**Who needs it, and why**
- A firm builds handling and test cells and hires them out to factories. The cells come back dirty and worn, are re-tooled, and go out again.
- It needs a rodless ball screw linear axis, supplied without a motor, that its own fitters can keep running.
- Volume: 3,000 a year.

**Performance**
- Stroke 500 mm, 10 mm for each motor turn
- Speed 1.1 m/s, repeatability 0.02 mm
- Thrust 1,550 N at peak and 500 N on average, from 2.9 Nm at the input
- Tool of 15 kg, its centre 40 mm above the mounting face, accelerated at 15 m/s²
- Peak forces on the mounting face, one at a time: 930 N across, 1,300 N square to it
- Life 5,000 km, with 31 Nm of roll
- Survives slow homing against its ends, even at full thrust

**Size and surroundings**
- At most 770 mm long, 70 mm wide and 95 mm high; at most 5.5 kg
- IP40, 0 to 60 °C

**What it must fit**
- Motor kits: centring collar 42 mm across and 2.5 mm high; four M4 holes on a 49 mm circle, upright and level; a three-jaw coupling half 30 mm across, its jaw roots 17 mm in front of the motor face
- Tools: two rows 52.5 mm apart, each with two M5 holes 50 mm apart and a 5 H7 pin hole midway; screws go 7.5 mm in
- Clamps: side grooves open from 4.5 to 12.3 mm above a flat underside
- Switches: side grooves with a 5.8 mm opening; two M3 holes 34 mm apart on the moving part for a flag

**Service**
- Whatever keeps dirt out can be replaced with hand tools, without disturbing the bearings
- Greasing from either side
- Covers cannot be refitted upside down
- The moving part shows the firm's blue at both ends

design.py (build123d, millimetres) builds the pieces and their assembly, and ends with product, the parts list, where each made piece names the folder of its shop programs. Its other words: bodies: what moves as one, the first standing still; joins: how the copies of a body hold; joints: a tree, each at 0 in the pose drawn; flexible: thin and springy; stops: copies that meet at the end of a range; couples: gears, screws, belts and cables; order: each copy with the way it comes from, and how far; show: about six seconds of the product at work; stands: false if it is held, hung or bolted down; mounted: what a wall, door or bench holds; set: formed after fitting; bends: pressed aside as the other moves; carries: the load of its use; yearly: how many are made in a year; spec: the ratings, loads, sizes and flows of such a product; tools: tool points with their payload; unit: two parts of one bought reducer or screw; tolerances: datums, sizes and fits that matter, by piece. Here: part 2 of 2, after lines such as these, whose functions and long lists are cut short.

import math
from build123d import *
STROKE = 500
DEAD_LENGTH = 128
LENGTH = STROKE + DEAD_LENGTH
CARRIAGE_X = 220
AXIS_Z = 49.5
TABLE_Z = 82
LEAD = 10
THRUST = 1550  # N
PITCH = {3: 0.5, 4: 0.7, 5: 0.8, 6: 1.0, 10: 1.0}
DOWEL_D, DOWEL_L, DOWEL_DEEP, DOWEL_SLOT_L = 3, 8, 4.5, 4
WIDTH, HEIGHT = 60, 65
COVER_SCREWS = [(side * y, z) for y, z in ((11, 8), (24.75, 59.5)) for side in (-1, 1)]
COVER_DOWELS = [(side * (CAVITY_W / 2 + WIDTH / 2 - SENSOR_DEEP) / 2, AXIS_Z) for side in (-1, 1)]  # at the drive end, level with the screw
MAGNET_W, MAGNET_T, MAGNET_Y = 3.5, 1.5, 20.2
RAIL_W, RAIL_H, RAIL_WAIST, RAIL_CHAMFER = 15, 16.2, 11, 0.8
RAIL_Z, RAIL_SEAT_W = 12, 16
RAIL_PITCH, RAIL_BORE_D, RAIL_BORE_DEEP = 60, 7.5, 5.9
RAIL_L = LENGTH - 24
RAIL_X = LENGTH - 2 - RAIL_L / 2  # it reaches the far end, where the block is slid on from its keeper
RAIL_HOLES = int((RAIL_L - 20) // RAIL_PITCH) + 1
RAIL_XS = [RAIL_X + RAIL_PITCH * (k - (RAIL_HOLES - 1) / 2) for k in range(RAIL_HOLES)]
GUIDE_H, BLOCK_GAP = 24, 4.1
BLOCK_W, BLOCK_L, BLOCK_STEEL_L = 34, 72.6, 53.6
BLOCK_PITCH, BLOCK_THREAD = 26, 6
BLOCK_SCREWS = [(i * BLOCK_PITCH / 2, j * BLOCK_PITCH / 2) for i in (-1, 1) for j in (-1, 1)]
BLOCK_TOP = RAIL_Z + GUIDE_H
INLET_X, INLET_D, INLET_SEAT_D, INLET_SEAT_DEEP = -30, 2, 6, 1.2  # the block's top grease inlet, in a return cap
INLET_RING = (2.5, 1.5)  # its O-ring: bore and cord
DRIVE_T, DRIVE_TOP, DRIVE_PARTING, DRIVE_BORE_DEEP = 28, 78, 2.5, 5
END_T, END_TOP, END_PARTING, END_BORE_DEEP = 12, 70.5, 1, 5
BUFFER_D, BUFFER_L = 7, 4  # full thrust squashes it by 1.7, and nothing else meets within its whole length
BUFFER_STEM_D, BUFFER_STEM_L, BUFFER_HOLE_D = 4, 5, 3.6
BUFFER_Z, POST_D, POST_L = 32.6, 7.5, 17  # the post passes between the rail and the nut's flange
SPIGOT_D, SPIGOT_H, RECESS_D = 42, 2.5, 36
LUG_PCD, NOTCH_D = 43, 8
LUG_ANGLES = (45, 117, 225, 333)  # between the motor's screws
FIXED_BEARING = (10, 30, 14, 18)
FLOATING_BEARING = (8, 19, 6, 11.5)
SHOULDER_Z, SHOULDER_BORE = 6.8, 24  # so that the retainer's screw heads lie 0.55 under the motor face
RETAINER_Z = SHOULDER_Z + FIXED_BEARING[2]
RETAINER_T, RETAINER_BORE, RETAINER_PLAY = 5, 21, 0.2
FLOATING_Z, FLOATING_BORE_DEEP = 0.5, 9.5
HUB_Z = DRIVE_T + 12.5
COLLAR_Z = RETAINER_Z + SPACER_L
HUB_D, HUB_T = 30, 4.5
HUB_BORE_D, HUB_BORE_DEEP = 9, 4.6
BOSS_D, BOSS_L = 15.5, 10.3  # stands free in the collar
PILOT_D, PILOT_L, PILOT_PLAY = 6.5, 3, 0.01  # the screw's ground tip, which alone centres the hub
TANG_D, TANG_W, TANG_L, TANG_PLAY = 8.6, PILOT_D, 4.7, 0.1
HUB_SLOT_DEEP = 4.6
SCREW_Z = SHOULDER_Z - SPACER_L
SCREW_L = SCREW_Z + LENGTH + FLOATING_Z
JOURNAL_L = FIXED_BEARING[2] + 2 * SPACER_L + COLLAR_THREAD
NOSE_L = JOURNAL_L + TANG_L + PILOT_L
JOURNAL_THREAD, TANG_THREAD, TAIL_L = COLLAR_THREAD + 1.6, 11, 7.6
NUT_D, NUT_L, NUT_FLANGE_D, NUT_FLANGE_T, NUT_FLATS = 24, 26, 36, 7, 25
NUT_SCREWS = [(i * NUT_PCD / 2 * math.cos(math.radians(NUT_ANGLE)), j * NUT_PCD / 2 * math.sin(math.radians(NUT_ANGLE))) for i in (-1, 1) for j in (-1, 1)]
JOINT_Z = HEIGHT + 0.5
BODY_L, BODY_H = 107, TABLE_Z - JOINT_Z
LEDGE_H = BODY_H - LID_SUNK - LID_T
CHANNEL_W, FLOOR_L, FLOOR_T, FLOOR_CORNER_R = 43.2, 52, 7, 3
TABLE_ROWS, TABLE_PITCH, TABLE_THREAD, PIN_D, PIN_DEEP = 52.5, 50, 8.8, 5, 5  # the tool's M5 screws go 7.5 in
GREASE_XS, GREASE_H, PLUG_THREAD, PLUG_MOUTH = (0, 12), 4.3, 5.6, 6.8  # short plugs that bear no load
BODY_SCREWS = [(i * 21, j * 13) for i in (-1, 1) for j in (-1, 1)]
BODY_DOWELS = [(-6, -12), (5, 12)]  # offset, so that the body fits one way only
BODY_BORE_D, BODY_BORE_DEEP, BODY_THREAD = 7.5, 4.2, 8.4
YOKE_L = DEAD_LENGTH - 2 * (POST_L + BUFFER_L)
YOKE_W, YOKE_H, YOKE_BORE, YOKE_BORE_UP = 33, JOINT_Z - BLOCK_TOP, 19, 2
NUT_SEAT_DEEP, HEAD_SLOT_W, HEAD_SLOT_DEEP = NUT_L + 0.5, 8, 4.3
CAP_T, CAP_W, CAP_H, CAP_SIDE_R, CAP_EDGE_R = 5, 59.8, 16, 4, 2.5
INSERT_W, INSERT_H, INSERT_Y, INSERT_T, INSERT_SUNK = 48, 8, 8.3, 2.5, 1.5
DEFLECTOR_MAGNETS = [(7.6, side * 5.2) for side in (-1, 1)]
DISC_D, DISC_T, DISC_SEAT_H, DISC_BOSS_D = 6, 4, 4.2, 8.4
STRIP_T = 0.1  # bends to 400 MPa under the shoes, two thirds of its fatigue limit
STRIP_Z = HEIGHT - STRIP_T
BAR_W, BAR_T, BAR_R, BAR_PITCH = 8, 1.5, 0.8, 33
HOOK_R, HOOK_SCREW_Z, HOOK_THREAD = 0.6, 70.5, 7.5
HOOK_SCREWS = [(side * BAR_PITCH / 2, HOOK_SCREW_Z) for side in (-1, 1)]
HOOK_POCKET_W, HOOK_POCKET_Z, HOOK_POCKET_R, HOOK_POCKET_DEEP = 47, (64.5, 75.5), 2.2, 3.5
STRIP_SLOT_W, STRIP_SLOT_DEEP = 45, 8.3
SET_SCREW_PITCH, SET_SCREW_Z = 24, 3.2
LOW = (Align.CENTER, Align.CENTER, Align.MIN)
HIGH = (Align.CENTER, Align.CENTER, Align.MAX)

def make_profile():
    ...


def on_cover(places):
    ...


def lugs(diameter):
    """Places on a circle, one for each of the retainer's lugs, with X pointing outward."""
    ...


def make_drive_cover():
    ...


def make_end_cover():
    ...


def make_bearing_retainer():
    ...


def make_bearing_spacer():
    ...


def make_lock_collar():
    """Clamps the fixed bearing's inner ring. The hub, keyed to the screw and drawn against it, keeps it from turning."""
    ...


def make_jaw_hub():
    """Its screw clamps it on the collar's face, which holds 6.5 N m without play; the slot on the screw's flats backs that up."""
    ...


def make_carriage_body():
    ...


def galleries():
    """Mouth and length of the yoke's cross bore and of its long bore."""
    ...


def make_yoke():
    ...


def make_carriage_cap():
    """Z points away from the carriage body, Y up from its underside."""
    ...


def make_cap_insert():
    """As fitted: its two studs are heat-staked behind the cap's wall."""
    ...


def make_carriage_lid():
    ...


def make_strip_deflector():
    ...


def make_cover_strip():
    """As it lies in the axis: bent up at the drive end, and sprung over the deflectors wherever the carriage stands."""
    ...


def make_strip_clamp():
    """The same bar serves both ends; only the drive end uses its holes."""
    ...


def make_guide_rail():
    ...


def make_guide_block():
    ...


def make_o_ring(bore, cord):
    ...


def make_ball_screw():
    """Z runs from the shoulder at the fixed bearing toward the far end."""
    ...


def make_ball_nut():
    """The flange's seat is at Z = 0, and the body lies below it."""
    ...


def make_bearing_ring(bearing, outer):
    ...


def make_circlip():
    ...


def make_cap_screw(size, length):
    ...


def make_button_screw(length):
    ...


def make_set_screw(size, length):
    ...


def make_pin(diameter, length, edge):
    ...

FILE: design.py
def make_magnet_strip():
    with BuildPart() as magnet:
        Box(LENGTH - 0.4, MAGNET_W, MAGNET_T, align=HIGH)
    return magnet.part


def make_end_buffer():
    with BuildPart() as buffer:
        Cylinder(BUFFER_D / 2, BUFFER_L, align=LOW)
        Cylinder(BUFFER_STEM_D / 2, BUFFER_STEM_L, align=HIGH)
        rims = buffer.edges().filter_by(GeomType.CIRCLE).sort_by(Axis.Z)
        fillet([rims[0], rims[-1]], 1)
    return buffer.part


def facing(x, y, z, way):
    """A place whose Z points along +X (way 1) or -X (way -1), with its Y upward."""
    return Plane((x, y, z), x_dir=(0, way, 0), z_dir=(way, 0, 0)).location


if __name__ == "__main__":
    drive, end = facing(0, 0, AXIS_Z, -1), facing(LENGTH, 0, AXIS_Z, 1)
    carriage = Location((CARRIAGE_X, 0, JOINT_Z))
    nut = facing(CARRIAGE_X + YOKE_L / 2, 0, AXIS_Z, 1)
    caps = [carriage * facing(way * BODY_L / 2, 0, 0, way) for way in (-1, 1)]
    ramps = [carriage * Rot(0, 0, turn) * Pos(FLOOR_L / 2, 0, 0) for turn in (180, 0)]
    flanks = [carriage * Plane((x, side * (WIDTH / 2 - 0.1), GREASE_H), z_dir=(0, side, 0)).location for side in (-1, 1) for x in GREASE_XS]
    cap, insert, deflector, clamp = make_carriage_cap(), make_cap_insert(), make_strip_deflector(), make_strip_clamp()
    magnet, buffer, dowel, disc = make_magnet_strip(), make_end_buffer(), make_pin(DOWEL_D, DOWEL_L, 0.3), make_pin(DISC_D, DISC_T, 0.2)
    m4x10, m4x12, m4x20, m4x30, m4x35 = (make_cap_screw(4, length) for length in (10, 12, 20, 30, 35))
    m3x14, button, grub, plug = make_cap_screw(3, 14), make_button_screw(12), make_set_screw(3, 4), make_set_screw(6, 4)
    m3x8, gallery_plug, spacer = make_button_screw(8), make_set_screw(4, 4), make_bearing_spacer()
    assembly = Compound(children=[
        Location((0, 0, 0)) * make_profile(),  # Profile-1
        *[Pos(LENGTH / 2, side * MAGNET_Y, STRIP_Z) * magnet for side in (-1, 1)],  # Magnet strip
        Pos(RAIL_X, 0, RAIL_Z) * make_guide_rail(),  # Guide rail-1
        *[Pos(x, 0, RAIL_Z + RAIL_H - RAIL_BORE_DEEP) * m4x20 for x in RAIL_XS],  # Rail screw
        *[drive * Pos(x, y, -DOWEL_L / 2) * dowel for x, y in on_cover(COVER_DOWELS)],  # Cover dowel
        drive * make_drive_cover(),  # Drive cover-1
        *[drive * Pos(x, y, DRIVE_T - DRIVE_BORE_DEEP) * m4x35 for x, y in on_cover(COVER_SCREWS)],  # Drive cover screw
        drive * Pos(0, 0, SHOULDER_Z) * make_bearing_ring(FIXED_BEARING, True),  # Fixed bearing outer ring-1
        drive * Pos(0, 0, RETAINER_Z) * make_bearing_retainer(),  # Bearing retainer-1
        *[drive * Pos(0, 0, RETAINER_Z + RETAINER_T) * lug * button for lug in lugs(LUG_PCD)],  # Retainer screw, thread lock
        end * make_end_cover(),  # End cover-1
        *[end * Pos(x, y, END_T - END_BORE_DEEP) * m4x20 for x, y in on_cover(COVER_SCREWS)],  # End cover screw
        end * Pos(0, 0, FLOATING_Z) * make_bearing_ring(FLOATING_BEARING, True),  # Floating bearing outer ring-1
        *[place * Pos(0, BUFFER_Z - AXIS_Z, -POST_L) * Rot(180, 0, 0) * buffer for place in (drive, end)],  # End buffer
        Pos(0, 0, STRIP_Z) * make_cover_strip(),  # Cover strip-1
        facing(STRIP_T - HOOK_POCKET_DEEP, 0, HOOK_SCREW_Z, 1) * clamp,  # Strip clamp-1
        *[facing(STRIP_T + BAR_T - HOOK_POCKET_DEEP, y, z, 1) * m3x8 for y, z in HOOK_SCREWS],  # Strip screw, thread lock
        Pos(LENGTH + STRIP_SLOT_DEEP - BAR_W / 2, 0, HEIGHT) * Rot(0, 0, 90) * clamp,  # Strip clamp-2
        *[Pos(LENGTH + SET_SCREW_Z, side * SET_SCREW_PITCH / 2, HEIGHT + BAR_T + 4) * grub for side in (-1, 1)],  # Strip set screw, thread lock
        facing(-SCREW_Z, 0, AXIS_Z, 1) * make_ball_screw(),  # Ball screw-1
        drive * Pos(0, 0, SHOULDER_Z) * make_bearing_ring(FIXED_BEARING, False),  # Fixed bearing inner ring-1
        *[drive * Pos(0, 0, z) * spacer for z in (RETAINER_Z, SCREW_Z)],  # Bearing spacer
        drive * Pos(0, 0, COLLAR_Z) * make_lock_collar(),  # Lock collar-1
        drive * Pos(0, 0, HUB_Z) * make_jaw_hub(),  # Jaw hub-1
        drive * Pos(0, 0, HUB_Z + HUB_T - HUB_BORE_DEEP) * m4x12,  # Hub screw, thread lock-1
        end * Pos(0, 0, FLOATING_Z) * make_bearing_ring(FLOATING_BEARING, False),  # Floating bearing inner ring-1
        end * Pos(0, 0, FLOATING_Z + FLOATING_BEARING[2] + 0.05) * make_circlip(),  # Circlip-1
        Pos(CARRIAGE_X, 0, RAIL_Z) * make_guide_block(),  # Guide block-1
        Pos(CARRIAGE_X + INLET_X, 0, BLOCK_TOP - INLET_SEAT_DEEP / 2) * make_o_ring(*INLET_RING),  # Inlet O-ring-1
        carriage * make_yoke(),  # Yoke-1
        *[carriage * mouth.location * gallery_plug for mouth, _ in galleries()],  # Gallery plug, thread lock
        *[carriage * Pos(x, y, -HEAD_SLOT_DEEP) * m4x30 for x, y in BLOCK_SCREWS],  # Block screw, thread lock
        nut * make_ball_nut(),  # Ball nut-1
        *[nut * Pos(x, y, NUT_FLANGE_T) * m3x14 for x, y in NUT_SCREWS],  # Nut screw, thread lock
        *[carriage * Pos(x, y, -DOWEL_L / 2) * dowel for x, y in BODY_DOWELS],  # Body dowel
        carriage * make_carriage_body(),  # Carriage body-1
        *[carriage * Pos(x, y, FLOOR_T - BODY_BORE_DEEP) * m4x10 for x, y in BODY_SCREWS],  # Body screw, thread lock
        *[place * plug for place in flanks],  # Grease plug, thread lock
        *[place * deflector for place in ramps],  # Strip deflector
        *[place * Pos(x, y, DISC_SEAT_H - DISC_T) * disc for place in ramps for x, y in DEFLECTOR_MAGNETS],  # Deflector magnet
        carriage * Pos(0, 0, LEDGE_H) * make_carriage_lid(),  # Carriage lid-1
        *[place * cap for place in caps],  # Carriage cap
        *[place * Pos(0, INSERT_Y, CAP_T - INSERT_SUNK) * insert for place in caps],  # Cap insert
    ])


def copies(name, count):
    return [f"{name}-{k + 1}" for k in range(count)]


def thread(male, size, start, stop):
    return {"male": male, "d": size, "pitch": PITCH[size], "from": list(start), "to": list(stop)}


GUIDE = f"profile rail and carriage 15, long low block with top grease inlet, class H, {RAIL_L} long, ends chamfered, 16.1 kN"
BALL_SCREW = f"ball screw and nut 12 x 10, thread {SCREW_L:.0f} long, 4.5 kN, ends and the nut's grease groove machined to drawing"
BEARING_3200 = "double-row angular contact ball bearing 3200-2RS, 10 x 30 x 14, 7.6 kN"
TRAVEL = [DEAD_LENGTH / 2 - CARRIAGE_X, LENGTH - DEAD_LENGTH / 2 - CARRIAGE_X]
TURN = -360 / LEAD  # degrees of the right-hand screw for each mm of the carriage
UP, DRIVE_END, FAR_END = [0, 0, 1], [-1, 0, 0], [1, 0, 0]

product = {
    "name": f"Ball screw linear axis, size 60, {STROKE} mm stroke, 10 mm lead",
    "yearly": 3000,
    "pieces": {
        "Profile": {"folder": "profile", "material": "aluminium 6063-T6", "finish": "#e2e3e4 anodised aluminium"},
        "Drive cover": {"folder": "drive_cover", "material": "aluminium A356", "finish": "#d4d5d7 paint"},
        "End cover": {"folder": "end_cover", "material": "aluminium A356", "finish": "#d4d5d7 paint"},
        "Bearing retainer": {"folder": "bearing_retainer", "material": "structural steel S355", "finish": "blackened steel"},
        "Bearing spacer": {"folder": "bearing_spacer", "material": "alloy steel 42CrMo4", "finish": "blackened steel"},
        "Lock collar": {"folder": "lock_collar", "material": "aluminium 7075-T6", "finish": "#8f9296 anodised aluminium"},
        "Jaw hub": {"folder": "jaw_hub", "material": "aluminium 7075-T6", "finish": "aluminium"},
        "Cover strip": {"folder": "cover_strip", "material": "stainless spring steel 301", "finish": "stainless steel", "flexible": True},
        "Strip clamp": {"folder": "strip_clamp", "material": "steel DC01", "finish": "blackened steel"},
        "Yoke": {"folder": "yoke", "material": "aluminium 6061-T6", "finish": "aluminium"},
        "Carriage body": {"folder": "carriage_body", "material": "aluminium 6063-T6", "finish": "#e2e3e4 anodised aluminium"},
        "Carriage lid": {"folder": "carriage_lid", "material": "acetal (POM)", "finish": "#2e2e30 plastic"},
        "Carriage cap": {"folder": "carriage_cap", "material": "acetal (POM)", "finish": "#2e2e30 plastic"},
        "Cap insert": {"folder": "cap_insert", "material": "acetal (POM)", "finish": "#1f82c8 plastic", "set": True},
        "Strip deflector": {"folder": "strip_deflector", "material": "acetal (POM)", "finish": "white plastic"},
        "Guide rail": {"bought": GUIDE, "material": "bearing steel", "finish": "ground steel", "grams": round(1.4 * RAIL_L)},
        "Guide block": {"bought": GUIDE, "material": "bearing steel", "finish": "ground steel", "grams": 200,
                        "threads": [thread(False, 4, (x, y, GUIDE_H), (x, y, GUIDE_H - BLOCK_THREAD)) for x, y in BLOCK_SCREWS]},
        "Ball screw": {"bought": BALL_SCREW, "material": "bearing steel", "finish": "bright steel", "grams": round(0.84 * SCREW_L + 18),
                       "threads": [thread(True, 10, (0, 0, -JOURNAL_L), (0, 0, JOURNAL_THREAD - JOURNAL_L)),
                                   thread(False, 4, (0, 0, -NOSE_L), (0, 0, TANG_THREAD - NOSE_L))]},
        "Ball nut": {"bought": BALL_SCREW, "material": "bearing steel", "finish": "grey steel", "grams": 98},
        "Fixed bearing outer ring": {"bought": BEARING_3200, "material": "bearing steel", "finish": "ground steel", "grams": 35},
        "Fixed bearing inner ring": {"bought": BEARING_3200, "material": "bearing steel", "finish": "ground steel", "grams": 16},
        "Floating bearing outer ring": {"bought": "BEARING 698"},
        "Floating bearing inner ring": {"bought": "BEARING 698"},
        "Circlip": {"bought": "shaft circlip DIN 471 8 x 0.8, groove 7.6 x 0.9", "material": "spring steel", "finish": "blackened spring steel", "grams": 0.235, "flexible": True},
        "Magnet strip": {"bought": "bonded ferrite magnet strip 3.5 x 1.5, self-adhesive, cut to length", "material": "bonded ferrite", "finish": "black plastic", "grams": round(0.019 * LENGTH)},
        "Deflector magnet": {"bought": "MAGNET 6x4"},
        "End buffer": {"bought": "push-in buffer 7 x 4, polyurethane 90 Shore A", "material": "TPU", "finish": "#c8a04a rubber", "grams": 0.25},
        "Inlet O-ring": {"bought": "ORING 2.5x1.5", "material": "rubber NBR"},
        "Rail screw": {"bought": "ISO4762 M4x20"},
        "Drive cover screw": {"bought": "ISO4762 M4x35", "finish": "bright steel"},
        "End cover screw": {"bought": "ISO4762 M4x20", "finish": "bright steel"},
        "Retainer screw, thread lock": {"bought": "ISO7380 M3x12", "finish": "bright steel"},
        "Hub screw, thread lock": {"bought": "ISO4762 M4x12", "finish": "bright steel"},
        "Strip screw, thread lock": {"bought": "ISO7380 M3x8", "finish": "bright steel"},
        "Strip set screw, thread lock": {"bought": "ISO4026 M3x4", "finish": "blackened steel"},
        "Block screw, thread lock": {"bought": "ISO4762 M4x30"},
        "Nut screw, thread lock": {"bought": "ISO4762 M3x14"},
        "Body screw, thread lock": {"bought": "ISO4762 M4x10"},
        "Grease plug, thread lock": {"bought": "ISO4026 M6x4", "finish": "bright steel"},
        "Gallery plug, thread lock": {"bought": "ISO4026 M4x4"},
        "Cover dowel": {"bought": "ISO2338 3x8"},
        "Body dowel": {"bought": "ISO2338 3x8"},
    },
    "bodies": {
        "frame": ["Profile-1"],
        "spindle": ["Ball screw-1", "Fixed bearing inner ring-1", *copies("Bearing spacer", 2), "Lock collar-1", "Jaw hub-1", "Hub screw, thread lock-1", "Floating bearing inner ring-1", "Circlip-1"],
        "carriage": ["Guide block-1", "Yoke-1", "Ball nut-1", "Carriage body-1", "Carriage lid-1", *copies("Block screw, thread lock", 4), *copies("Nut screw, thread lock", 4),
                     *copies("Body dowel", 2), *copies("Body screw, thread lock", 4), *copies("Grease plug, thread lock", 4), *copies("Strip deflector", 2),
                     *copies("Deflector magnet", 4), *copies("Carriage cap", 2), *copies("Cap insert", 2), "Inlet O-ring-1", *copies("Gallery plug, thread lock", 2)],
    },
    "joins": [
        *[[magnet, "Profile-1", "glue"] for magnet in copies("Magnet strip", 2)],
        *[[magnet, "Cover strip-1", "magnet"] for magnet in copies("Magnet strip", 2)],
        *[[dowel, "Profile-1", "press"] for dowel in copies("Cover dowel", 2)],
        *[[dowel, "Yoke-1", "press"] for dowel in copies("Body dowel", 2)],
        ["End buffer-1", "Drive cover-1", "press"],
        ["End buffer-2", "End cover-1", "press"],
        # These two light presses only serve assembly: the body traps the deflectors, and the yoke their magnets.
        *[[ramp, "Yoke-1", "press"] for ramp in copies("Strip deflector", 2)],
        *[[disc, f"Strip deflector-{k // 2 + 1}", "press"] for k, disc in enumerate(copies("Deflector magnet", 4))],
        *[[cap, "Carriage body-1", "snap"] for cap in copies("Carriage cap", 2)],
        *[[insert, cap, "stake"] for insert, cap in zip(copies("Cap insert", 2), copies("Carriage cap", 2))],
        ["Circlip-1", "Ball screw-1", "snap"],
    ],
    # The axis is sold bare: motor, encoder, brake, sensors and their cables come with the customer's kit, so it has no drives and no cables.
    "joints": [
        {"name": "Screw", "type": "hinge", "on": "frame", "moves": "spindle", "at": [-SHOULDER_Z, 0, AXIS_Z], "axis": FAR_END, "range": [TURN * TRAVEL[1], TURN * TRAVEL[0]]},
        {"name": "carriage", "type": "slide", "on": "frame", "moves": "carriage", "at": [CARRIAGE_X, 0, BLOCK_TOP], "axis": FAR_END, "range": TRAVEL},
    ],
    "couples": [{"follows": "carriage", "drive": "screw", "ratio": 1 / TURN, "between": ["Ball nut-1", "Ball screw-1"], "unit": True}],
    "stops": [{"joint": "carriage", "at": at, "between": ["Yoke-1", buffer]} for at, buffer in zip(TRAVEL, copies("End buffer", 2))],
    # The magnets draw the strip onto the ramps without touching it
    "bends": [["Cover strip-1", piece] for piece in (*copies("Strip deflector", 2), *copies("Deflector magnet", 4), *copies("Carriage cap", 2))],
    "tools": [{"on": "Carriage body-1", "at": [CARRIAGE_X, 0, TABLE_Z], "payload_kg": 15}],
    "order": [
        {"put": ["Profile-1"]},
        {"put": copies("Magnet strip", 2), "from": UP, "travel": 10},
        {"put": copies("Cover dowel", 2), "from": DRIVE_END, "travel": 10},
        {"put": ["Guide rail-1"], "from": UP, "travel": 60},  # a jig that reaches through the slot presses it against its shoulder
        {"put": copies("Rail screw", RAIL_HOLES), "from": UP, "travel": 70},
        {"group": "slide", "steps": [
            {"put": ["Guide block-1"]},
            {"put": ["Inlet O-ring-1"], "from": UP, "travel": 5},
            {"group": "yoke", "steps": [
                {"put": ["Yoke-1"]},
                {"put": ["Gallery plug, thread lock-1"], "from": [0, -1, 0], "travel": 10},
                {"put": ["Gallery plug, thread lock-2"], "from": DRIVE_END, "travel": 15}]},
            {"put": ["@yoke"], "from": UP, "travel": 20},
            {"put": copies("Block screw, thread lock", 4), "from": UP, "travel": 40},
            {"put": ["Ball screw-1", "Ball nut-1"], "from": FAR_END, "travel": CARRIAGE_X + 100},
            {"put": copies("Nut screw, thread lock", 4), "from": FAR_END, "travel": 20},
            {"put": copies("Body dowel", 2), "from": UP, "travel": 10},
            *[step for k in (0, 1) for step in (
                {"group": f"ramp {k + 1}", "steps": [
                    {"put": [f"Strip deflector-{k + 1}"]},
                    {"put": copies("Deflector magnet", 4)[2 * k:2 * k + 2], "from": [0, 0, -1], "travel": 10}]},
                {"put": [f"@ramp {k + 1}"], "from": UP, "travel": 25})],
            {"put": ["Carriage body-1"], "from": UP, "travel": 15},
            {"put": copies("Body screw, thread lock", 4), "from": UP, "travel": 30},
            {"put": copies("Grease plug, thread lock", 4)[:2], "from": [0, -1, 0], "travel": 10},
            {"put": copies("Grease plug, thread lock", 4)[2:], "from": [0, 1, 0], "travel": 10}]},
        {"put": ["@slide"], "from": FAR_END, "travel": LENGTH + 50},
        {"put": ["Cover strip-1"], "from": UP, "travel": 30},
        {"put": ["Carriage lid-1"], "from": UP, "travel": 10},
        *[step for k, way in ((1, DRIVE_END), (2, FAR_END)) for step in (
            {"group": f"cap {k}", "steps": [{"put": [f"Carriage cap-{k}"]}, {"put": [f"Cap insert-{k}"], "from": way, "travel": 10}]},
            {"put": [f"@cap {k}"], "from": way, "travel": 30})],
        {"put": ["Bearing spacer-2"], "from": DRIVE_END, "travel": 40},
        {"group": "drive end", "steps": [
            {"put": ["Drive cover-1"]},
            {"put": ["End buffer-1"], "from": FAR_END, "travel": 10},
            {"put": ["Fixed bearing outer ring-1", "Fixed bearing inner ring-1"], "from": DRIVE_END, "travel": 30},
            {"put": ["Bearing retainer-1"], "from": DRIVE_END, "travel": 15},
            {"put": copies("Retainer screw, thread lock", len(LUG_ANGLES)), "from": DRIVE_END, "travel": 20}]},
        {"put": ["@drive end"], "from": DRIVE_END, "travel": 65},
        {"put": copies("Drive cover screw", 4), "from": DRIVE_END, "travel": 50},
        {"put": ["Strip clamp-1"], "from": FAR_END, "travel": 10},
        {"put": copies("Strip screw, thread lock", 2), "from": FAR_END, "travel": 15},
        {"put": ["Bearing spacer-1"], "from": DRIVE_END, "travel": 20},
        {"put": ["Lock collar-1"], "from": DRIVE_END, "travel": 20},
        {"put": ["Jaw hub-1"], "from": DRIVE_END, "travel": 15},
        {"put": ["Hub screw, thread lock-1"], "from": DRIVE_END, "travel": 35},
        {"put": ["Floating bearing outer ring-1", "Floating bearing inner ring-1"], "from": FAR_END, "travel": 15},
        {"put": ["Circlip-1"], "from": FAR_END, "travel": 10},
        {"group": "far end", "steps": [{"put": ["End cover-1"]}, {"put": ["End buffer-2"], "from": DRIVE_END, "travel": 10}]},
        {"put": ["@far end"], "from": FAR_END, "travel": 35},
        {"put": copies("End cover screw", 4), "from": FAR_END, "travel": 30},  # tightened with the carriage run up to this cover
        {"put": ["Strip clamp-2"], "from": DRIVE_END, "travel": 15},
        {"put": copies("Strip set screw, thread lock", 2), "from": UP, "travel": 10},
    ],
    "show": [
        {"move": {"screw": TURN * TRAVEL[1]}, "seconds": 2},
        {"move": {"screw": TURN * TRAVEL[0]}, "seconds": 2.8},
        {"move": {"screw": 0}, "seconds": 1.2},
    ],
    # The nut takes its line from the guide. The dowelled drive cover holds its bearing within 0.135 of it (profile 0.04, cover and yoke 0.025 each, guide 0.045);
    # the nut stays 88 away, where that is 135 N across it at worst. The end cover, which the nut comes close to, is centred by it: it floats 0.4 and needs 0.3.
    "tolerances": {
        "Profile": {"general": "ISO 2768-mK", "datums": [[LENGTH / 2, 0, RAIL_Z], [LENGTH / 2, RAIL_W / 2, RAIL_Z + 1.5], [0, WIDTH / 2 - 2, AXIS_Z - 10]],
                    "features": [*[{"at": [2, y, z], "position": 0.08} for y, z in COVER_DOWELS], *[{"at": [LENGTH - 5, y, z], "position": 0.3} for y, z in COVER_SCREWS]]},
        "Drive cover": {"general": "ISO 2768-mK", "datums": [[0, -AXIS_Z + 15, 0], [FIXED_BEARING[1] / 2, 0, SHOULDER_Z + 5]],
                        "features": [{"at": [FIXED_BEARING[1] / 2, 0, SHOULDER_Z + 5], "size": "H7", "ra": 1.6}, {"at": [SPIGOT_D / 2, 0, DRIVE_T + 1], "size": "h8", "position": 0.05},
                                     {"at": [COVER_DOWELS[0][0], 0, 2], "size": "H7", "position": 0.05},
                                     *[{"at": [COVER_DOWELS[1][0], side * DOWEL_D / 2, 2], "place": 0.025} for side in (-1, 1)]]},
        "End cover": {"general": "ISO 2768-mK", "datums": [[0, -AXIS_Z + 15, 0], [FLOATING_BEARING[1] / 2, 0, 4]],
                      "features": [{"at": [FLOATING_BEARING[1] / 2, 0, 4], "size": "H7", "ra": 1.6}, *[{"at": [x, y, 3], "position": 0.15} for x, y in on_cover(COVER_SCREWS)]]},
        "Jaw hub": {"general": "ISO 2768-mK", "datums": [[HUB_D / 2 - 3, 0, 0], [PILOT_D / 2, 0, HUB_SLOT_DEEP + PILOT_L / 2 - BOSS_L]],
                    "features": [{"at": [PILOT_D / 2, 0, HUB_SLOT_DEEP + PILOT_L / 2 - BOSS_L], "size": "H7"}, {"at": [HUB_D / 2, 0, HUB_T / 2], "position": 0.05},
                                 *[{"at": [BOSS_D / 2 - 3, side * (TANG_W + TANG_PLAY) / 2, HUB_SLOT_DEEP / 2 - BOSS_L], "place": 0.03} for side in (-1, 1)]]},
        "Yoke": {"general": "ISO 2768-mK", "datums": [[0, 0, -YOKE_H], [0, BLOCK_W / 2, -YOKE_H - 1.5]],
                 "features": [{"at": [YOKE_L / 2 - 10, NUT_D / 2, AXIS_Z - JOINT_Z], "size": "H7", "position": 0.05}]},
        "Carriage body": {"general": "ISO 2768-mK", "datums": [[0, 0, 0]],
                          "features": [{"at": [0, side * TABLE_ROWS / 2, BODY_H - 2], "size": "H7", "position": 0.05} for side in (-1, 1)]},
    },
    "carries": [{"on": ["Carriage body-1"], "newtons": 1300}],
    "stands": False,
    "mounted": ["Profile-1"],
    "spec": {
        "grams": round(1774 + 5.4 * STROKE),
        "ip": 40,
        "celsius": [0, 60],
        "work": [{"drive": "screw", "by": "motor", "out": "carriage", "travel": STROKE, "newtons": THRUST, "rated": 2900}],  # the torque that the customer's motor must give
        "loads": [{"on": "Carriage body-1", "newtons": 930, "way": [0, 1, 0]}, {"on": "Carriage body-1", "newtons": THRUST, "way": FAR_END},
                  {"on": "Carriage body-1", "newtons": round(31000 / (TABLE_ROWS / 2)), "way": [0, 0, -1], "at": [CARRIAGE_X, TABLE_ROWS / 2, TABLE_Z]},  # 31 N m in roll
                  {"joint": "screw", "newton_metres": 2.9}],
    },
}
